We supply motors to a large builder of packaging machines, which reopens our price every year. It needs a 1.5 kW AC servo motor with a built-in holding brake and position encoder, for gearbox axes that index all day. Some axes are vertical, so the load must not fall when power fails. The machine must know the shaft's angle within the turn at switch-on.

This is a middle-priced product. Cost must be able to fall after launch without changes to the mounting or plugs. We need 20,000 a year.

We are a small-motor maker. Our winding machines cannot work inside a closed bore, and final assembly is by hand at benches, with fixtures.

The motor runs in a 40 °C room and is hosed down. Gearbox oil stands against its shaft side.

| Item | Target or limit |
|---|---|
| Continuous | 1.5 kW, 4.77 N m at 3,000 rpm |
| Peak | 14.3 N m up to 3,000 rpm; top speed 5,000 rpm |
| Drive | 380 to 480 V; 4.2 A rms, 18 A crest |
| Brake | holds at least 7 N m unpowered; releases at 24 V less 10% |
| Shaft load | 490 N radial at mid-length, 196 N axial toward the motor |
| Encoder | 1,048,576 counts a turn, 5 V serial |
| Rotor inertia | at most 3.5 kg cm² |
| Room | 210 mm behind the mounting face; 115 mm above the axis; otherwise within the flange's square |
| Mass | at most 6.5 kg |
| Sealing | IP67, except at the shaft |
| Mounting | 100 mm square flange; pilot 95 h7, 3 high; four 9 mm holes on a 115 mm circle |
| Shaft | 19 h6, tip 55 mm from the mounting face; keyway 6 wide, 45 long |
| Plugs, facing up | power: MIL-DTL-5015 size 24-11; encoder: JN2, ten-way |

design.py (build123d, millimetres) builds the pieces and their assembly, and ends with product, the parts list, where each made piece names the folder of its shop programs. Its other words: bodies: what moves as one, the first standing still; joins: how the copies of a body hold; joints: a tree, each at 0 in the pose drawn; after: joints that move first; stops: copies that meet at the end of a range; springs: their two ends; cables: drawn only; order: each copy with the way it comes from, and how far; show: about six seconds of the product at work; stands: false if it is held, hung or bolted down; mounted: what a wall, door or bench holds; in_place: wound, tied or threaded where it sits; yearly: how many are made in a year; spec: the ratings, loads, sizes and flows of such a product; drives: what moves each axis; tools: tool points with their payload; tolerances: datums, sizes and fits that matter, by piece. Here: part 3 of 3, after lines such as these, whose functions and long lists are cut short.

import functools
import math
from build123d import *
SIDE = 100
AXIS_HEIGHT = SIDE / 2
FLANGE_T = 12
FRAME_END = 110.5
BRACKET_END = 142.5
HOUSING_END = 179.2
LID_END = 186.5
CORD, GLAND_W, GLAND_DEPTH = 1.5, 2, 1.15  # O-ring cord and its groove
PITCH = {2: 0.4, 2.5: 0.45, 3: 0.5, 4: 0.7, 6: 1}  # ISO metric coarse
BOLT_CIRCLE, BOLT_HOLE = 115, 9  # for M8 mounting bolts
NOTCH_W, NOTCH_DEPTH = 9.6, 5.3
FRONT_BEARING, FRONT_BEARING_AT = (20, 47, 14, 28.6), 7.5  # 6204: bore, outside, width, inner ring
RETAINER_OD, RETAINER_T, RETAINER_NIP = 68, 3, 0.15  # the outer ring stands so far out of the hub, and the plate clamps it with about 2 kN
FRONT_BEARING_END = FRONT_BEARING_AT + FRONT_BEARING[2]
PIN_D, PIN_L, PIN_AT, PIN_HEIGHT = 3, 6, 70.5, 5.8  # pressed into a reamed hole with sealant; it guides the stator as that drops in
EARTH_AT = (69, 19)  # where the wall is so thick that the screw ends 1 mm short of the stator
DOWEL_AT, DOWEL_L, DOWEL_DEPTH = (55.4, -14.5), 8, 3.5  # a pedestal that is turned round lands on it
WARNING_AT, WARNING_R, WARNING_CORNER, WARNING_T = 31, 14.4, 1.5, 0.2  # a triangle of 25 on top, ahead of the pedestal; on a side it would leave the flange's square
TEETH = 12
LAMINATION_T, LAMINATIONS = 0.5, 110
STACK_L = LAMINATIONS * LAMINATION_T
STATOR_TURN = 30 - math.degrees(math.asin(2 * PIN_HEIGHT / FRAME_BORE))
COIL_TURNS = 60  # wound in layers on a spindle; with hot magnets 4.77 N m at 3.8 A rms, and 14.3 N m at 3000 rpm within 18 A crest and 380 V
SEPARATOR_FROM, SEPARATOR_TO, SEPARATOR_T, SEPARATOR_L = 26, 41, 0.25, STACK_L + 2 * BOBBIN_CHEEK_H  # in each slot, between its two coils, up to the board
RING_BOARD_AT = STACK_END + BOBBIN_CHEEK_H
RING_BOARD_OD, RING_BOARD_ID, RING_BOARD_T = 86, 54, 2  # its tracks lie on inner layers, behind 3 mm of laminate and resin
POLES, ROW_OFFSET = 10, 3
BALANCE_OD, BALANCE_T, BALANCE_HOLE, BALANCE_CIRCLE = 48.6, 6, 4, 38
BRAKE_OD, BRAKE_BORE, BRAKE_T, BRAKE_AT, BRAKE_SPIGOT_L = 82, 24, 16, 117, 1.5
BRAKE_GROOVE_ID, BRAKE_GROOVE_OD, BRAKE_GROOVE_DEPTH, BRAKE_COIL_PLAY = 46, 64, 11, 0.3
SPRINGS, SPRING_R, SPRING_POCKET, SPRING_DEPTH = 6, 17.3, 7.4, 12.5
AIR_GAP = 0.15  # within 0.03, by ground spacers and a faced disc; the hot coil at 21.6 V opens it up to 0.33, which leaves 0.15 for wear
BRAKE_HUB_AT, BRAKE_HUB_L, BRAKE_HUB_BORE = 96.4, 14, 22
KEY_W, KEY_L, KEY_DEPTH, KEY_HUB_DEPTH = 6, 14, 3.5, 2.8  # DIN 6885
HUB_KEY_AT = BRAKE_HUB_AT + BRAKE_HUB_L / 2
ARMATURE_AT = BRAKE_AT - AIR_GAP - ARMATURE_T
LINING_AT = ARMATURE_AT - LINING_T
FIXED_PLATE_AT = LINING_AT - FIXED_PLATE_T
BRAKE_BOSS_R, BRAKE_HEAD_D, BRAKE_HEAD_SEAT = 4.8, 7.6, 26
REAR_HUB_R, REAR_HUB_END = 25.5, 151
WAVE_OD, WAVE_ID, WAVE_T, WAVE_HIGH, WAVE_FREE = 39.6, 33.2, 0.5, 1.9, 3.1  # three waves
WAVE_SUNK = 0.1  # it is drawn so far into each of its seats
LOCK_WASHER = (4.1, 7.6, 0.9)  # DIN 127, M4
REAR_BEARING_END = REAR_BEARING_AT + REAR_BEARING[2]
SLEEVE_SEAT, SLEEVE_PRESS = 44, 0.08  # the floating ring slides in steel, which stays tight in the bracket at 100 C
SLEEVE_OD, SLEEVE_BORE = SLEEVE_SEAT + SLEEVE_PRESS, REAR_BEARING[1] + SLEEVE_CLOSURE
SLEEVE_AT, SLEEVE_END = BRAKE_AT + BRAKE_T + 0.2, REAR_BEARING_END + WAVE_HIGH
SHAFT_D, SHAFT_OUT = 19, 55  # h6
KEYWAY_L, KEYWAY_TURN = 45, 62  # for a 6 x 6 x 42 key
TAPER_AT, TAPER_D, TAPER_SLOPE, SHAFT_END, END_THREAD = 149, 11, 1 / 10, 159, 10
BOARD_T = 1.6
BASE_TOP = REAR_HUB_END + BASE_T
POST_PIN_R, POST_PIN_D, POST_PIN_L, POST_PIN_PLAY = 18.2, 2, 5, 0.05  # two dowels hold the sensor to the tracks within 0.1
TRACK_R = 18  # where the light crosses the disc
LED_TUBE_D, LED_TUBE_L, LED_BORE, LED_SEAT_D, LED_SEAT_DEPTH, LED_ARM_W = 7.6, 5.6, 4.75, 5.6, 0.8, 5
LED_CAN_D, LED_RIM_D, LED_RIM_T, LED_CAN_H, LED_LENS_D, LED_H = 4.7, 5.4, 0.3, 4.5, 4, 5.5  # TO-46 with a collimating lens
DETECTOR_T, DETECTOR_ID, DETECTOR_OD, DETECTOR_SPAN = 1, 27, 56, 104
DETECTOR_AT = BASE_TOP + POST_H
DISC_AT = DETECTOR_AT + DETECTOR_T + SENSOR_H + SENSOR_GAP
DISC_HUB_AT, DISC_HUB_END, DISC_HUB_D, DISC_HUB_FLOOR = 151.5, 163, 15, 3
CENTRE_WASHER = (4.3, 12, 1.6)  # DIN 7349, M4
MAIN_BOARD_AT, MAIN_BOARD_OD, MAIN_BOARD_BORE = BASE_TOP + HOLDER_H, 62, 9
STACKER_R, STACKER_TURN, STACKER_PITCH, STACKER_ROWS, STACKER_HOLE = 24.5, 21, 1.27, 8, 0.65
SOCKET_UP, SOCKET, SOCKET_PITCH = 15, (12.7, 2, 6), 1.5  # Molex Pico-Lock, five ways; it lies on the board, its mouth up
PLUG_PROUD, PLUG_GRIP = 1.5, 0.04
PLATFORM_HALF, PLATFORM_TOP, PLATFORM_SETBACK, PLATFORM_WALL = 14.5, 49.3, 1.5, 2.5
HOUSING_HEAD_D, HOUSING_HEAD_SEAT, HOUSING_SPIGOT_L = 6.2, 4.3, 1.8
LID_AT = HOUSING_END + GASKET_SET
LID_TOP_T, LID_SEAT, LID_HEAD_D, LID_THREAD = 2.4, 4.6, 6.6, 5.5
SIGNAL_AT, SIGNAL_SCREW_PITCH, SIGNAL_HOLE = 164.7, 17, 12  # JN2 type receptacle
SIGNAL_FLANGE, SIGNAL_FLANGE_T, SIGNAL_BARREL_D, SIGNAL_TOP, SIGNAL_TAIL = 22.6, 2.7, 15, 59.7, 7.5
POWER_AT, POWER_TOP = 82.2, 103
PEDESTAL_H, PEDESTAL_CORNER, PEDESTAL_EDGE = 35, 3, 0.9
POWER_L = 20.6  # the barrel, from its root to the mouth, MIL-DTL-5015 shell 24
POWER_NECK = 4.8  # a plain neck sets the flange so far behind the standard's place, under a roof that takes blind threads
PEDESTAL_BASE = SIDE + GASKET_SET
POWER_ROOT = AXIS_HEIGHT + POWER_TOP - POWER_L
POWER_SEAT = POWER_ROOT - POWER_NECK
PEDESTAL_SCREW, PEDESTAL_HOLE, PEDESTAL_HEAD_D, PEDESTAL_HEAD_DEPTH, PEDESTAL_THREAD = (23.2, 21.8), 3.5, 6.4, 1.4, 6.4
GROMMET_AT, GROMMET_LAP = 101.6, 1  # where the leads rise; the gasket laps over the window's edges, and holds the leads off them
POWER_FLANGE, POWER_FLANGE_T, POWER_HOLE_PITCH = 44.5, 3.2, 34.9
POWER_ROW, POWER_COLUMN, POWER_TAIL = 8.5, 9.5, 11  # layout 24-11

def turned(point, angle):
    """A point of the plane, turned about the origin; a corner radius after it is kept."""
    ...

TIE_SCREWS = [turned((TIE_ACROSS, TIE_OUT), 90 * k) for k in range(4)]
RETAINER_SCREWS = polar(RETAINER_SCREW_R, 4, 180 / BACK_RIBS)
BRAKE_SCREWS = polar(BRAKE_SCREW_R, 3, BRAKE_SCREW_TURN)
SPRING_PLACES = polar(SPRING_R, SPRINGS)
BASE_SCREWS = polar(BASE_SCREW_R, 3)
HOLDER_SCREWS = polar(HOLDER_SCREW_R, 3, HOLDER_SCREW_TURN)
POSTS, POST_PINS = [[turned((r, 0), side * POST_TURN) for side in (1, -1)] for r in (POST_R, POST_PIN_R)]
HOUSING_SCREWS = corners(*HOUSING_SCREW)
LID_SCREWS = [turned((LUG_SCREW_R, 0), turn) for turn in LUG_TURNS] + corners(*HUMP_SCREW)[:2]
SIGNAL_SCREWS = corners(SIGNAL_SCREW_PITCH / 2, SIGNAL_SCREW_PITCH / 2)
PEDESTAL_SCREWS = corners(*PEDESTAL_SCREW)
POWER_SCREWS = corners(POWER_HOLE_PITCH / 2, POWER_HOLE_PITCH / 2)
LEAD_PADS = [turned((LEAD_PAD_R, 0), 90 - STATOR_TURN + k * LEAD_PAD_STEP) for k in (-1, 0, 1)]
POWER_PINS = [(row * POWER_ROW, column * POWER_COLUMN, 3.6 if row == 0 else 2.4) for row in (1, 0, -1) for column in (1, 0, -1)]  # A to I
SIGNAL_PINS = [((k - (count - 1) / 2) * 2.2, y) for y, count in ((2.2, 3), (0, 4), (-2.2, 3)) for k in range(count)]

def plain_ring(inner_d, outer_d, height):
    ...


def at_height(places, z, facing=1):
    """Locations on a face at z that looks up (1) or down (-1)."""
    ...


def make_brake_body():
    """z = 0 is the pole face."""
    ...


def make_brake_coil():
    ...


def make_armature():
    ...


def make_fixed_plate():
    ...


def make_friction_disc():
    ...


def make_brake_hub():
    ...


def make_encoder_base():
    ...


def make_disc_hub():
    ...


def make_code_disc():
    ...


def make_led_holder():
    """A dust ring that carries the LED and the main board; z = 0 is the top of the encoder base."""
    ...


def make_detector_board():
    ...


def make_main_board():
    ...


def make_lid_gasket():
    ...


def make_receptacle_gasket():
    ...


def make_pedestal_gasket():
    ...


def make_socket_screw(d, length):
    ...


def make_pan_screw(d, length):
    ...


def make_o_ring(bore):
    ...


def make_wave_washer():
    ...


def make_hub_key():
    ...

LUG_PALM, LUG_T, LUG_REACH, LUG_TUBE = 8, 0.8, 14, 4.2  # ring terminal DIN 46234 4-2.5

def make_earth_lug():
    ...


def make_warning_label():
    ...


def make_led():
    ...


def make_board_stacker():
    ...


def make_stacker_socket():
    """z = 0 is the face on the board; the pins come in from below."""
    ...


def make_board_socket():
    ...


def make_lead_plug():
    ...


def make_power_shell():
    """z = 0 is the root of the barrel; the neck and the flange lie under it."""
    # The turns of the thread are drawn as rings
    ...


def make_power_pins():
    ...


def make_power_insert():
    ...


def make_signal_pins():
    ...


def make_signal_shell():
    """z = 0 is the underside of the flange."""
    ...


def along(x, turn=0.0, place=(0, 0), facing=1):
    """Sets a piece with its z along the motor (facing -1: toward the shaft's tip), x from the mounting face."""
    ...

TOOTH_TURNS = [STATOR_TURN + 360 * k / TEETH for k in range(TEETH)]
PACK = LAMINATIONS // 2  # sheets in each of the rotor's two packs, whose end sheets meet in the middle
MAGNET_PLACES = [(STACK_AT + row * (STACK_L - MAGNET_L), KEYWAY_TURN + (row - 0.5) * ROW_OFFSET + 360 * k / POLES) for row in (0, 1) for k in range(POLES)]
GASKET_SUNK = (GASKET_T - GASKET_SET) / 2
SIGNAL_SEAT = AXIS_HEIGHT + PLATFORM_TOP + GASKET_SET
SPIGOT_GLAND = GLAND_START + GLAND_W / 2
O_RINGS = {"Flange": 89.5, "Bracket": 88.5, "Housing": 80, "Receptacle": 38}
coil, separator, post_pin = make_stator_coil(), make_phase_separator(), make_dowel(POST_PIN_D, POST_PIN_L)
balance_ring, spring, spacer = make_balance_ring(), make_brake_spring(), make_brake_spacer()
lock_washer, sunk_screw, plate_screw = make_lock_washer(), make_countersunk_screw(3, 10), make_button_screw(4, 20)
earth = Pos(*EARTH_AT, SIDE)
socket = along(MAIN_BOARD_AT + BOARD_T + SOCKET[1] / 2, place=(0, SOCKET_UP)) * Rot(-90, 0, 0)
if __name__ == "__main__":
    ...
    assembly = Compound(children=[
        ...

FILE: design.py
        along(REAR_BEARING_END - WAVE_SUNK) * make_wave_washer(),  # Wave washer-1
        along(HUB_KEY_AT, KEYWAY_TURN, (BRAKE_HUB_BORE / 2 - KEY_DEPTH, 0)) * Rot(0, 90, 0) * make_hub_key(),  # Hub key-1
        along(BRAKE_HUB_AT, KEYWAY_TURN) * make_brake_hub(),  # Brake hub-1
        along(LINING_AT, KEYWAY_TURN) * make_friction_disc(),  # Friction disc-1

        along(BRAKE_AT) * make_brake_body(),  # Brake body-1
        along(BRAKE_AT + 0.5) * make_brake_coil(),  # Brake coil-1
        *[along(BRAKE_AT - AIR_GAP, place=p) * spring for p in SPRING_PLACES],  # Brake spring
        along(ARMATURE_AT) * make_armature(),  # Armature-1
        *[along(LINING_AT, place=p) * spacer for p in BRAKE_SCREWS],  # Brake spacer
        along(FIXED_PLATE_AT) * make_fixed_plate(),  # Fixed plate-1
        along(REAR_HUB_END) * make_encoder_base(),  # Encoder base-1
        *[along(DETECTOR_AT + DETECTOR_T - POST_PIN_L, place=p) * post_pin for p in POST_PINS],  # Detector dowel
        along(DETECTOR_AT) * make_detector_board(),  # Detector board-1
        along(DETECTOR_AT + DETECTOR_T, STACKER_TURN, (STACKER_R, 0)) * make_board_stacker(),  # Board stacker-1
        along(MAIN_BOARD_AT, STACKER_TURN, (STACKER_R, 0)) * make_stacker_socket(),  # Stacker socket-1
        along(DISC_HUB_AT) * make_disc_hub(),  # Disc hub-1
        along(DISC_AT) * make_code_disc(),  # Code disc-1
        along(BASE_TOP) * make_led_holder(),  # LED holder-1
        along(MAIN_BOARD_AT - LED_SEAT_DEPTH + LED_RIM_T, place=(TRACK_R, 0), facing=-1) * make_led(),  # Encoder LED-1
        along(MAIN_BOARD_AT) * make_main_board(),  # Main board-1
        socket * make_board_socket(),  # Board socket-1
        socket * make_lead_plug(),  # Lead plug-1
        Pos(SIGNAL_AT, 0, SIGNAL_SEAT) * make_signal_shell(),  # Encoder receptacle-1
        Pos(SIGNAL_AT, 0, SIGNAL_SEAT) * make_signal_pins(),  # Encoder receptacle pins-1
        Pos(POWER_AT, 0, POWER_ROOT) * make_power_shell(),  # Power receptacle-1
        Pos(POWER_AT, 0, POWER_ROOT) * make_power_insert(),  # Power receptacle insert-1
        Pos(POWER_AT, 0, POWER_ROOT) * make_power_pins(),  # Power receptacle pins-1
        earth * make_earth_lug(),  # Earth lug-1
        Pos(POWER_AT, 0, SIDE - GASKET_SUNK) * make_pedestal_gasket(),  # Pedestal gasket-1
        along(HOUSING_END - GASKET_SUNK) * make_lid_gasket(),  # Lid gasket-1
        Pos(SIGNAL_AT, 0, AXIS_HEIGHT + PLATFORM_TOP - GASKET_SUNK) * make_receptacle_gasket(),  # Receptacle gasket-1
        along(FLANGE_T + SPIGOT_GLAND) * make_o_ring(O_RINGS["Flange"]),  # Flange O-ring-1
        along(FRAME_END - SPIGOT_GLAND) * make_o_ring(O_RINGS["Bracket"]),  # Bracket O-ring-1
        along(BRACKET_END - GLAND_DEPTH / 2) * make_o_ring(O_RINGS["Housing"]),  # Housing O-ring-1
        Pos(POWER_AT, 0, POWER_SEAT + GLAND_DEPTH / 2) * make_o_ring(O_RINGS["Receptacle"]),  # Receptacle O-ring-1
        *[along(NOTCH_DEPTH, place=p, facing=-1) * make_socket_screw(4, 16) for p in TIE_SCREWS],  # Flange screw
        *[along(FRONT_BEARING_END + RETAINER_T, place=p) * sunk_screw for p in RETAINER_SCREWS],  # Retainer screw
        *[along(BRACKET_END, place=p) * lock_washer for p in TIE_SCREWS],  # Lock washer
        earth * Pos(0, 0, LUG_T) * lock_washer,  # Lock washer-5
        *[along(BRACKET_END + LOCK_WASHER[2], place=p) * make_socket_screw(4, 45) for p in TIE_SCREWS],  # Bracket screw
        *[along(FIXED_PLATE_AT, place=p, facing=-1) * plate_screw for p in BRAKE_SCREWS],  # Plate screw
        *[along(FRAME_END + BRAKE_HEAD_SEAT, place=p) * make_socket_screw(4, 10) for p in BRAKE_SCREWS],  # Brake screw
        *[along(BASE_TOP, place=p) * sunk_screw for p in BASE_SCREWS],  # Base screw
        *[along(DETECTOR_AT + DETECTOR_T, place=p) * make_pan_screw(2, 6) for p in POSTS],  # Detector screw
        along(DISC_HUB_END) * plain_ring(*CENTRE_WASHER),  # Centre washer-1
        along(DISC_HUB_END + CENTRE_WASHER[2]) * make_socket_screw(4, 12),  # Centre screw-1
        *[along(MAIN_BOARD_AT + BOARD_T, place=p) * make_pan_screw(2.5, 18) for p in HOLDER_SCREWS],  # Board screw
        *[along(BRACKET_END + HOUSING_HEAD_SEAT, place=p) * make_socket_screw(3, 10) for p in HOUSING_SCREWS],  # Housing screw
        *[along(LID_AT + LID_SEAT, place=p) * make_pan_screw(3, 10) for p in LID_SCREWS],  # Lid screw
        *[Pos(SIGNAL_AT + x, y, SIGNAL_SEAT + SIGNAL_FLANGE_T) * make_pan_screw(2.5, 8) for x, y in SIGNAL_SCREWS],  # Encoder receptacle screw
        *[Pos(POWER_AT, 0) * place * make_socket_screw(3, 8) for place in at_height(POWER_SCREWS, POWER_SEAT - POWER_FLANGE_T, -1)],  # Power receptacle screw
        *[Pos(POWER_AT + x, y, PEDESTAL_BASE + PEDESTAL_H - PEDESTAL_HEAD_DEPTH) * make_pan_screw(3, 40) for x, y in PEDESTAL_SCREWS],  # Pedestal screw
        earth * Pos(0, 0, LUG_T + LOCK_WASHER[2]) * make_socket_screw(4, 8),  # Earth screw-1
        Pos(WARNING_AT, 0, SIDE) * make_warning_label(),  # Warning label-1
    ])


# ---------------------------------------------------------------- product
def copies(name, count, first=1):
    return [f"{name}-{k}" for k in range(first, first + count)]


def made(name, material, finish, **more):
    return {name: {"folder": name.lower().replace(" ", "_"), "material": material, "finish": finish, **more}}


def bought(name, what, material, finish, **more):
    return {name: {"bought": what, "material": material, "finish": finish, **more}}


def put(names, way, travel):
    return {"put": [names] if isinstance(names, str) else names, "from": way, "travel": travel}


def radial(turn):
    return [0, *turned((1, 0), turn)]


def on_motor(x, place, turn=0.0):
    y, z = turned(place, turn)
    return [x, y, AXIS_HEIGHT + z]


def lead(d, finish, *stations):
    """A wire through (point, direction) stations."""
    return {"d": d, "finish": finish, "through": [["housing", list(point), list(way)] for point, way in stations]}


FRONT, REAR, ABOVE, BELOW = [-1, 0, 0], [1, 0, 0], [0, 0, 1], [0, 0, -1]
STAR_PACK, YOKE_PACK = [[*copies(f"{name} lamination", LAMINATIONS - 1), f"{name} end lamination-1"] for name in ("Stator", "Yoke")]
FRONT_PACK, REAR_PACK = [[*copies("Rotor lamination", PACK - 1, 1 + row * (PACK - 1)), f"Rotor end lamination-{row + 1}"] for row in (0, 1)]
ROTOR_STACK = FRONT_PACK + REAR_PACK
BOBBINS, COILS, SEPARATORS, MAGNETS = copies("Bobbin", TEETH), copies("Stator coil", TEETH), copies("Phase separator", TEETH), copies("Magnet", 2 * POLES)
BRAKE_SPRINGS = copies("Brake spring", SPRINGS)
LOCKED = [  # screws without a lock washer: name, count, what they go into
    ("Flange", 4, "Frame"), ("Pedestal", 4, "Frame"), ("Plate", 3, "Brake body"), ("Brake", 3, "Brake body"), ("Base", 3, "Rear bracket"), ("Housing", 4, "Rear bracket"),
    ("Detector", 2, "Encoder base"), ("Board", 3, "Encoder base"), ("Centre", 1, "Shaft"), ("Lid", len(LID_SCREWS), "Encoder housing"),
    ("Encoder receptacle", 4, "Encoder housing"), ("Power receptacle", 4, "Power pedestal"), ("Retainer", 4, "Front flange")]
POWER_UNIT = f"power receptacle with the mating face of MIL-DTL-5015 24-11P, keyed, nine rear-release crimp pins with reducing sleeves for 0.3 to 1.5 mm2 in their barrels, 500 V, 46 A and 23 A, 1 1/2-18 UNEF, rear mount, long neck ({POWER_L + POWER_NECK:g} from flange to mouth), flange with cropped corners"
SIGNAL_UNIT = "encoder receptacle JN2 type, ten pins, 125 V 3 A, IP67"
BLACK = "#232221 paint"
CUPS, LOOP_REACH = POWER_ROOT - POWER_TAIL, 16


def service_loop(y, bend):
    """From the grommet to the front of the pedestal and back: slack to hold the pedestal aside while the crimped pins are clicked in."""
    top, front, low = PEDESTAL_BASE + 0.4, POWER_AT - LOOP_REACH, SIDE + 2.2
    return [((GROMMET_AT, y, top), ABOVE), ((GROMMET_AT - bend, y, top + bend), FRONT), ((front, y, low), FRONT), ((front - bend, y, low + bend), ABOVE), ((front, y, low + 2 * bend), REAR)]


def cup(pin):
    return (POWER_AT + pin[0], pin[1], CUPS), ABOVE


def phase_lead(pad, pin, finish):
    _, y, z = on_motor(0, pad, STATOR_TURN)
    x, bend, rise = RING_BOARD_AT + RING_BOARD_T, 5.8, 6.2
    return lead(1.8, finish, ((x, y, z), REAR), ((x + bend, y, z + bend), ABOVE), ((GROMMET_AT, pin[1], SIDE - 3), ABOVE),
                *service_loop(pin[1], bend), ((POWER_AT - rise, pin[1], CUPS - rise), REAR), cup(pin))


def brake_lead(y, pin):
    z, bend, lane = AXIS_HEIGHT + (BRAKE_GROOVE_OD - BRAKE_COIL_PLAY) / 2, 4.5, pin[1] - POWER_COLUMN / 2
    run = z + bend + 1.5  # clear of the armature, which moves
    return lead(1.3, "yellow ptfe", ((BRAKE_AT + 6, y, z - 0.2), ABOVE), ((BRAKE_AT + 6 - bend, y, run), FRONT), ((GROMMET_AT + bend, lane, run), FRONT),
                ((GROMMET_AT, lane, run + bend), ABOVE), *service_loop(lane, bend), ((POWER_AT - bend, lane, CUPS - bend), REAR),
                ((POWER_AT + pin[0] - bend, pin[1], CUPS - bend), REAR), cup(pin))


def earth_lead(pin):
    """From the lug along the side of the pedestal and back."""
    (x, y), z, bend = EARTH_AT, SIDE + LUG_TUBE / 2, 6.2
    turn, lane = GROMMET_AT - bend - 2.5, pin[1] + 2 * bend
    return lead(2, "green yellow ptfe", ((x + LUG_REACH, y, z), REAR), ((turn, lane, z), REAR), ((turn + bend, lane, z + bend), ABOVE), ((turn, lane, z + 2 * bend), FRONT),
                ((POWER_AT + pin[0] + bend, lane, CUPS - bend), FRONT), ((POWER_AT + pin[0], pin[1] + bend, CUPS - bend), (0, -1, 0)), cup(pin))


def signal_lead(way, pin, finish):
    """From the plug in a loop under the lid, and forward over the main board."""
    x, y, z = MAIN_BOARD_AT + BOARD_T + SOCKET[1] / 2, way * SOCKET_PITCH, AXIS_HEIGHT + SOCKET_UP + SOCKET[2] + PLUG_PROUD
    tail, bend = SIGNAL_SEAT - SIGNAL_TAIL, 4.5
    return lead(0.8, finish, ((x, y, z), ABOVE), ((x + bend, y, z + bend), REAR), ((x + 2 * bend, y, z + 2 * bend), ABOVE), ((x + bend, y, z + 3 * bend), FRONT),
                ((SIGNAL_AT + pin[0] + bend, y, z + 3 * bend), FRONT), ((SIGNAL_AT + pin[0], pin[1], tail), ABOVE))


def stacked(pack, way):
    """The die presses each sheet on the one before."""
    return [{"put": pack[:1]}, *[put(name, way, 5) for name in pack[1:]]]


product = {
    "name": "AC servo motor 1.5 kW with holding brake",
    "yearly": 20000,
    "pieces": {
        **made("Front flange", "aluminium A380", BLACK),  # its mounting face and pilot are masked and stay bright
        **made("Frame", "aluminium 6063-T6", BLACK),
        **made("Rear bracket", "aluminium A380", BLACK),
        **made("Encoder housing", "aluminium A380", BLACK),
        **made("Encoder lid", "aluminium A380", BLACK),
        **made("Power pedestal", "aluminium A380", BLACK),
        **{name: entry for pack in ("Stator", "Yoke", "Rotor") for kind in ("lamination", "end lamination")
           for name, entry in made(f"{pack} {kind}", "electrical steel M400-50A", "grey steel").items()},
        **made("Bobbin", "PPS-GF40", "#c9b48a plastic"),
        **made("Phase separator", "card", "#eee6cf plastic"),  # aramid paper, class H
        **made("Connection board", "FR4", "green"),
        **made("Shaft", "steel C45", "bright steel"),
        **made("Bearing retainer", "structural steel S355", "zinc steel"),
        **made("Bearing sleeve", "steel C45", "bright steel"),
        **made("Balance ring", "sintered stainless steel", "stainless steel"),
        **made("Brake hub", "sintered steel", "grey steel"),
        **made("Friction disc", "bakelite", "#5a4630 plastic"),  # a phenolic holding-brake compound with fibres and abrasive fillers, static friction 0.4 at least on dry steel
        **made("Brake body", "mild steel S235", "zinc steel"),
        **made("Brake spring", "spring steel", "bright steel"),  # measured in sets of six, each of which gives at least 425 N at its fitted 12.65
        **made("Armature", "mild steel S235", "nickel"),
        **made("Brake spacer", "cold-heading steel C10C", "zinc steel"),
        **made("Fixed plate", "mild steel S235", "nickel"),
        **made("Encoder base", "aluminium A380", "aluminium"),
        **made("Detector board", "FR4", "green"),
        **made("Disc hub", "aluminium 6061-T6", "aluminium"),
        **made("LED holder", "PBT-GF30", "black plastic"),
        **made("Main board", "FR4", "green"),
        **made("Pedestal gasket", "rubber NBR", "black rubber"),
        **made("Lid gasket", "rubber NBR", "black rubber"),
        **made("Receptacle gasket", "rubber NBR", "black rubber"),
        # Wire, resin and tape are bought by weight; the maker winds, pours and wraps them
        **bought("Stator coil", f"enamelled copper winding wire 0.71, class H, {COIL_TURNS} turns, 0.38 ohm, 4.2 A", "copper", "copper", grams=31),
        **bought("Brake coil", "enamelled copper winding wire 0.315, 765 turns in layers, in resin, 29 ohm, 24 V 20 W", "copper", "copper", grams=98),
        **bought("Potting", "filled epoxy casting resin for vacuum casting, class F, 1.7 g/cm3", "epoxy resin", "black plastic", grams=104),
        **bought("Magnet", "sintered NdFeB loaf magnet N42SH, 13 x 3.5 x 27.1, coated", "neodymium", "nickel", grams=8.2),
        **bought("Magnet band", "resin-impregnated glass banding tape 0.2", "glass fibre", "clear", grams=3.2),
        **bought("Code disc", "chrome on glass code disc 42 x 15 x 1, absolute, three nonius tracks of 512, 511 and 496 lines", "glass", "clear", grams=3),
        "Front bearing inner ring": {"bought": "BEARING 6204"},
        "Front bearing outer ring": {"bought": "BEARING 6204"},
        "Rear bearing inner ring": {"bought": "BEARING 6203"},
        "Rear bearing outer ring": {"bought": "BEARING 6203"},
        **bought("Shaft circlip", "shaft circlip DIN 471 20 x 1.2, groove 19 x 1.3", "spring steel", "blackened spring steel", grams=1.3, flexible=True),
        **bought("Shaft seal", "rotary shaft seal 20 x 35 x 7, type A, fkm", "rubber FKM", "black rubber", grams=10),
        **bought("Wave washer", f"wave spring washer for bearing 6203, {WAVE_OD} x {WAVE_ID} x {WAVE_T}, free {WAVE_FREE}, 70 N at {WAVE_HIGH}", "spring steel", "bright steel", grams=1.4, flexible=True),
        **bought("Hub key", "parallel key DIN6885 A 6 x 6 x 14, steel C45", "steel C45", "bright steel", grams=3.6),
        "Stator pin": {"bought": f"ISO2338 {PIN_D}x{PIN_L}", "finish": "blackened steel"},
        "Pedestal dowel": {"bought": f"ISO2338 {PIN_D}x{DOWEL_L}"},
        "Detector dowel": {"bought": f"ISO2338 {POST_PIN_D}x{POST_PIN_L}"},
        **bought("Lock washer", "spring lock washer M4, DIN 127 B, 4.1 x 7.6 x 0.9", "spring steel", "blackened spring steel", grams=0.2),
        **bought("Centre washer", "heavy washer M4, DIN 7349, 4.3 x 12 x 1.6", "steel", "zinc steel", grams=1.2),
        **bought("Earth lug", "bare ring terminal DIN 46234 4-2.5, 2.5 mm2, M4", "copper, tinned", "tin", grams=0.9),
        **bought("Warning label", "hot-surface warning label, ISO 7010 W017, triangle of 25 mm, black on yellow, laminated polyester with acrylic adhesive, to 150 C", "polyester", "#f2c200 plastic", grams=0.1),
        **bought("Encoder LED", "infrared encoder LED 850 nm, iC-TL85 type, TO-46 with collimating lens, 4 mm beam, 50 mA, to 125 C", "steel and glass", "nickel", grams=0.3),
        **bought("Board stacker", "board stacking pin header 2x8, 1.27 mm pitch, 5.7 high, to 125 C", "brass pins in LCP", "black plastic", grams=0.4),
        **bought("Stacker socket", "pin header, female 2x8, 1.27 mm pitch, 4.3 mm high, to 125 C", "bronze contacts in LCP", "black plastic", grams=0.3),
        **bought("Board socket", "keyed wire-to-board socket Molex Pico-Lock 1.5, five ways, 150 V 2 A, to 150 C", "PA46", "black plastic", grams=0.2),
        **bought("Lead plug", "keyed crimp plug Molex Pico-Lock 1.5, five ways, 150 V 2 A, to 150 C", "PA46", "black plastic", grams=0.2),
        **bought("Encoder receptacle", SIGNAL_UNIT, "PBT-GF30", "#2b2b28 plastic", grams=4),
        **bought("Encoder receptacle pins", SIGNAL_UNIT, "brass", "gold", grams=0.7),
        **bought("Power receptacle", POWER_UNIT, "aluminium", BLACK, grams=22),
        **bought("Power receptacle insert", POWER_UNIT, "PBT-GF30 V0", "black plastic", grams=13),
        **bought("Power receptacle pins", POWER_UNIT, "brass", "silver", grams=14),
        **{f"{name} O-ring": {"bought": f"ORING {bore}x{CORD}", "material": "rubber NBR"} for name, bore in O_RINGS.items()},
        **{f"{name} screw": {"bought": size, "finish": "blackened steel"} for name, size in {
            "Flange": "ISO4762 M4x16", "Bracket": "ISO4762 M4x45", "Plate": "ISO7380 M4x20", "Brake": "ISO4762 M4x10", "Base": "ISO10642 M3x10",
            "Detector": "ISO7045 M2x6", "Centre": "ISO4762 M4x12", "Board": "ISO7045 M2.5x18", "Housing": "ISO4762 M3x10", "Lid": "ISO7045 M3x10",
            "Encoder receptacle": "ISO7045 M2.5x8", "Retainer": "ISO10642 M3x10"}.items()},
        **bought("Pedestal screw", "cross-recessed pan head sealing screw M3 x 40, with a captive silicone ring sunk in its head", "steel", "blackened steel", grams=2.1,
                 threads=[{"male": True, "d": 3, "pitch": PITCH[3], "from": [0, 0, 0], "to": [0, 0, -40]}]),
        "Power receptacle screw": {"bought": "ISO4762 M3x8", "finish": "zinc steel"},
        "Earth screw": {"bought": "ISO4762 M4x8", "finish": "zinc steel"},
    },
    "bodies": {
        "housing": ["Frame-1"],
        "rotor": ["Shaft-1", *ROTOR_STACK, *MAGNETS, "Magnet band-1", *copies("Balance ring", 2), "Front bearing inner ring-1", "Rear bearing inner ring-1",
                  "Shaft circlip-1", "Hub key-1", "Brake hub-1", "Friction disc-1", "Disc hub-1", "Code disc-1", "Centre washer-1", "Centre screw-1"],  # the friction disc also floats along its spline
        "armature": ["Armature-1"],
    },
    "joins": [
        *[[*pair, "press"] for pack in (STAR_PACK, YOKE_PACK, FRONT_PACK, REAR_PACK) for pair in zip(pack, pack[1:])],  # peg in pit
        *[[*pair, "press"] for pair in zip(STAR_PACK, YOKE_PACK)],
        *[[name, "Frame-1", "press"] for name in [*YOKE_PACK, "Stator pin-1", "Pedestal dowel-1"]],
        ["Bearing sleeve-1", "Rear bracket-1", "press"], *[[name, "Encoder base-1", "press"] for name in copies("Detector dowel", 2)],
        *[[name, "Shaft-1", "press"] for name in [*ROTOR_STACK, *copies("Balance ring", 2), "Brake hub-1", "Front bearing inner ring-1", "Rear bearing inner ring-1"]],
        *[[*pair, "tie"] for pair in zip(COILS, BOBBINS)],
        *[[coil, "Connection board-1", "solder"] for coil in COILS],
        *[[name, "Potting-1", "glue"] for name in [*COILS, *SEPARATORS, "Connection board-1", "Frame-1"]],
        *[[name, f"Balance ring-{1 + k // POLES}", "glue"] for k, name in enumerate(MAGNETS)],
        ["Magnet band-1", MAGNETS[0], "tie"],  # wound round all the magnets, and cured
        ["Shaft seal-1", "Front flange-1", "press"],
        ["Brake coil-1", "Brake body-1", "glue"],
        ["Disc hub-1", "Shaft-1", "press"],  # a taper that the centre screw draws tight
        ["Code disc-1", "Disc hub-1", "glue"],  # soft addition-cure silicone on primer, in the bore and as a film of 0.02 on the flange: the hub grows more than the glass
        *[[screw, f"{piece}-1", "glue"] for name, count, piece in LOCKED for screw in copies(f"{name} screw", count)],  # thread locker, medium strength
        ["Board stacker-1", "Detector board-1", "solder"], ["Stacker socket-1", "Main board-1", "solder"],
        ["Encoder LED-1", "Main board-1", "solder"], ["Board socket-1", "Main board-1", "solder"],
        ["Lead plug-1", "Board socket-1", "press"],  # a friction lock that a hand parts
        ["Warning label-1", "Frame-1", "glue"],
    ],
    "joints": [
        {"name": "shaft", "type": "hinge", "on": "housing", "moves": "rotor", "at": [FRONT_BEARING_AT, 0, AXIS_HEIGHT], "axis": FRONT, "after": {"brake": AIR_GAP}},
        {"name": "brake", "type": "slide", "on": "housing", "moves": "armature", "at": [ARMATURE_AT, 0, AXIS_HEIGHT], "axis": REAR, "range": [0, AIR_GAP]},  # the brake coil opens it, the springs shut it
    ],
    "stops": [{"joint": "brake", "at": 0, "between": ["Armature-1", "Friction disc-1"]}, {"joint": "brake", "at": AIR_GAP, "between": ["Armature-1", "Brake body-1"]}],
    "springs": [{"copy": name, "from": ["armature", on_motor(BRAKE_AT - AIR_GAP, p)], "to": ["housing", on_motor(BRAKE_AT + SPRING_DEPTH, p)]} for name, p in zip(BRAKE_SPRINGS, SPRING_PLACES)],
    "drives": [{"joint": "shaft", "by": [COILS[0], MAGNETS[0]], "rated": 4.77, "peak": 14.3, "speed": 5000 * 6, "brake": True}],
    "tools": [{"on": "Shaft-1", "at": [-SHAFT_OUT / 2, 0, AXIS_HEIGHT], "payload_kg": 50}],
    # Supply rails, all from the servo drive in its cabinet, which holds the fuses and is left out:
    #   motor    inverter, 400 V class, 4.2 A rms, 18 A crest: power pins D, E, F, three 0.75 mm2 leads, connection board, twelve coils in star; each power, brake and earth lead ends in a crimped pin of the keyed receptacle
    #   brake    24 V DC, 0.82 A, from the drive's brake relay: power pins A, B, two 0.3 mm2 leads, brake coil; its surge suppressor is at the relay
    #   earth    power pins G and H, bridged; one 1.5 mm2 lead, lug and screw on the frame; screws, bare seats and the pedestal's stops bond the castings to it, metal on metal
    #   encoder  5 V, 0.15 A, one RS-485 pair and the shield: encoder receptacle, five leads, keyed plug, main board; the stacker feeds the detector board
    # At rated load the case stands at about 100 C in a room of 40 C: every part of the encoder is rated for 125 C, and the processor reports its own temperature to the drive.
    # The stop circuit is the drive's safe torque off, which also opens the brake relay, so that the springs shut the brake.
    "cables": [
        *[phase_lead(pad, pin, f"{colour} ptfe") for pad, pin, colour in zip(LEAD_PADS, POWER_PINS[3:6], ("red", "white", "black"))],
        brake_lead(3.5, POWER_PINS[0]), brake_lead(-3.5, POWER_PINS[1]),
        earth_lead(POWER_PINS[6]),
        lead(1.4, "tin", *[((POWER_AT + x, y + side * d / 2, CUPS + 2), (0, -1, 0)) for (x, y, d), side in zip(POWER_PINS[6:8], (-1, 1))]),  # the bridge
        *[signal_lead(way, SIGNAL_PINS[pin], f"{colour} ptfe") for way, pin, colour in ((2, 2, "red"), (1, 1, "black"), (0, 6, "blue"), (-1, 8, "purple"), (-2, 9, "green"))],
    ],
    "order": [
        *[{"group": name, "steps": stacked(pack, way)} for name, pack, way in
          (("star", STAR_PACK, REAR), ("yoke", YOKE_PACK, REAR), ("front pack", FRONT_PACK, REAR), ("rear pack", REAR_PACK, FRONT))],
        *[{"group": f"winding {k}", "steps": [{"put": [bobbin]}, {"put": [coil], "in_place": "wound"}]} for k, (bobbin, coil) in enumerate(zip(BOBBINS, COILS), 1)],
        {"group": "stator", "steps": [
            {"put": ["@star"]}, *[put(f"@winding {k}", radial(turn), 18) for k, turn in enumerate(TOOTH_TURNS, 1)],
            put("@yoke", FRONT, STACK_L + 10), put(SEPARATORS, REAR, SEPARATOR_L + 5),
            put("Connection board-1", REAR, 10)]},  # the fixture keys the yoke by its notch, and the board by its lead holes
        {"group": "rotor", "steps": [
            {"put": ["Shaft-1"]}, *[put(name, REAR, SHAFT_END - BALANCE_T) for name in ["Balance ring-1", "@front pack", "@rear pack", "Balance ring-2"]],
            *[put(name, radial(turn), 15) for name, (_, turn) in zip(MAGNETS, MAGNET_PLACES)],
            {"put": ["Magnet band-1"], "in_place": "wound"}, put("Hub key-1", radial(KEYWAY_TURN), 25), put("Brake hub-1", REAR, 70)]},
        {"group": "front end", "steps": [
            {"put": ["Front flange-1"]}, put(["Front bearing inner ring-1", "Front bearing outer ring-1"], REAR, 25), put("Bearing retainer-1", REAR, 10), put(copies("Retainer screw", 4), REAR, 20),
            put("Flange O-ring-1", REAR, 15), put("@rotor", REAR, 90), put("Shaft circlip-1", FRONT, 70), put("Shaft seal-1", FRONT, 65)]},  # circlip and seal go on over a thin sleeve
        # A dummy hub centres the friction disc while the plate screws are tightened, and the springs then hold it there.
        {"group": "brake", "steps": [
            {"put": ["Brake body-1"]}, put("Brake coil-1", FRONT, 20), put(BRAKE_SPRINGS, FRONT, 20), put(copies("Brake spacer", 3), FRONT, 10),
            put("Armature-1", FRONT, 15), put("Friction disc-1", FRONT, 15), put("Fixed plate-1", FRONT, 15), put(copies("Plate screw", 3), FRONT, 25)]},
        {"group": "rear end", "steps": [
            {"put": ["Rear bracket-1"]}, put("Bearing sleeve-1", FRONT, 50), put("@brake", FRONT, 40), put(copies("Brake screw", 3), REAR, 25), put("Bracket O-ring-1", FRONT, 10)]},
        {"group": "detector", "steps": [{"put": ["Detector board-1"]}, put("Board stacker-1", REAR, 10)]},
        {"group": "disc", "steps": [{"put": ["Disc hub-1"]}, put("Code disc-1", REAR, 10)]},  # on a taper spindle, under a microscope: the tracks run true within 0.005 before the glue is cured
        {"group": "base", "steps": [{"put": ["Encoder base-1"]}, put(copies("Detector dowel", 2), REAR, 10)]},
        {"group": "reader", "steps": [{"put": ["Main board-1"]}, put("Board socket-1", REAR, 10), put(["Encoder LED-1", "Stacker socket-1"], FRONT, 10)]},
        {"group": "cover", "steps": [
            {"put": ["Encoder housing-1"]}, put("Receptacle gasket-1", ABOVE, 10), put(["Encoder receptacle-1", "Encoder receptacle pins-1"], ABOVE, 15),
            put(copies("Encoder receptacle screw", 4), ABOVE, 20)]},
        {"group": "terminal box", "steps": [
            {"put": ["Power pedestal-1"]}, put("Receptacle O-ring-1", BELOW, 35),
            put(["Power receptacle-1", "Power receptacle insert-1", "Power receptacle pins-1"], BELOW, 60),
            put(copies("Power receptacle screw", 4), BELOW, 40)]},  # to 0.9 N m, with a long bit through the open foot
        {"put": ["Frame-1"]}, put("Stator pin-1", [0, -1, 0], 10), put("Pedestal dowel-1", ABOVE, 10),
        put("@stator", FRONT, 95), {"put": ["Potting-1"], "in_place": "poured"},  # into the hot frame, its notch along the pin; then cast under vacuum round a core, the window plugged
        # Until the rear bearing is in, a fixture holds the rotor on the frame's axis against the magnets: a centre in the tip, and a 16.9 mm guide bar
        # on the taper, drawn tight in the M4 thread. Bracket and bearing slide along the bar, and the shaft is rocked until the hub finds the disc.
        put("@front end", FRONT, 155), put(copies("Flange screw", 4), FRONT, 25),
        put("@rear end", REAR, 65), put(copies("Lock washer", 4), REAR, 10), put(copies("Bracket screw", 4), REAR, 55),
        # The shaft's tip stands on an anvil, with the housing free, while a tube presses the rear bearing on by its inner ring: no force passes the front bearing.
        put(["Rear bearing inner ring-1", "Rear bearing outer ring-1"], REAR, 30), put("Wave washer-1", REAR, 20),
        put("@base", REAR, 15), put(copies("Base screw", 3), REAR, 20),
        put("@detector", REAR, 10), put(copies("Detector screw", 2), REAR, 20), put("@disc", REAR, 25), put("Centre washer-1", REAR, 10), put("Centre screw-1", REAR, 25),
        put("LED holder-1", REAR, 25), put("@reader", REAR, 15), put(copies("Board screw", 3), REAR, 30),
        # The disc is absolute, so the hub may sit at any angle. At the final test the shaft is turned against a reference encoder with the brake open:
        # the angle from the disc's zero to the zero of phase U's back EMF and a table of the once-a-turn error go into the encoder's memory.
        put("Housing O-ring-1", REAR, 40), put("@cover", REAR, 45), put(copies("Housing screw", 4), REAR, 45), put("Lead plug-1", ABOVE, 6),
        put("Lid gasket-1", REAR, 10), put("Encoder lid-1", REAR, 15), put(copies("Lid screw", len(LID_SCREWS)), REAR, 20),
        put("Earth lug-1", ABOVE, 10), put("Lock washer-5", ABOVE, 10), put("Earth screw-1", ABOVE, 15),
        put("Pedestal gasket-1", ABOVE, 15), put("@terminal box", ABOVE, 20), put(copies("Pedestal screw", 4), ABOVE, 60),
        put("Warning label-1", ABOVE, 10),
    ],
    "show": [
        {"move": {"brake": AIR_GAP}, "seconds": 0.4},
        {"move": {"shaft": 720}, "seconds": 2.6},
        {"move": {"shaft": 540}, "seconds": 0.9},
        {"move": {"shaft": 360}, "seconds": 0.9},
        {"move": {"brake": 0}, "seconds": 0.6},
    ],
    "tolerances": {
        "Bearing sleeve": {"features": [{"at": [SLEEVE_OD / 2, 0, (SLEEVE_END - SLEEVE_AT) / 2], "size": "h5"}, {"at": [SLEEVE_BORE / 2, 0, (SLEEVE_END - SLEEVE_AT) / 2], "size": "H5"}]},
        "Rear bracket": {"features": [{"at": [SLEEVE_SEAT / 2, 0, (SLEEVE_AT + SLEEVE_END) / 2 - FRAME_END], "size": "H6"}]},
    },
    "stands": False,
    "mounted": ["Front flange-1"],
    "spec": {
        "size": [SHAFT_OUT + LID_END, SIDE, AXIS_HEIGHT + POWER_TOP],
        "grams": 5400,
        "mates": [["Front flange-1", f"PCD {BOLT_CIRCLE}"]],
        "volts": 400, "watts": 1500, "ip": 67,
        "loads": [{"on": "Shaft-1", "newtons": 490, "way": BELOW, "at": [-SHAFT_OUT / 2, 0, AXIS_HEIGHT]},
                  {"on": "Shaft-1", "newtons": 196, "way": REAR, "at": [-SHAFT_OUT, 0, AXIS_HEIGHT]},
                  {"joint": "shaft", "newton_metres": 14.3}],
    },
}
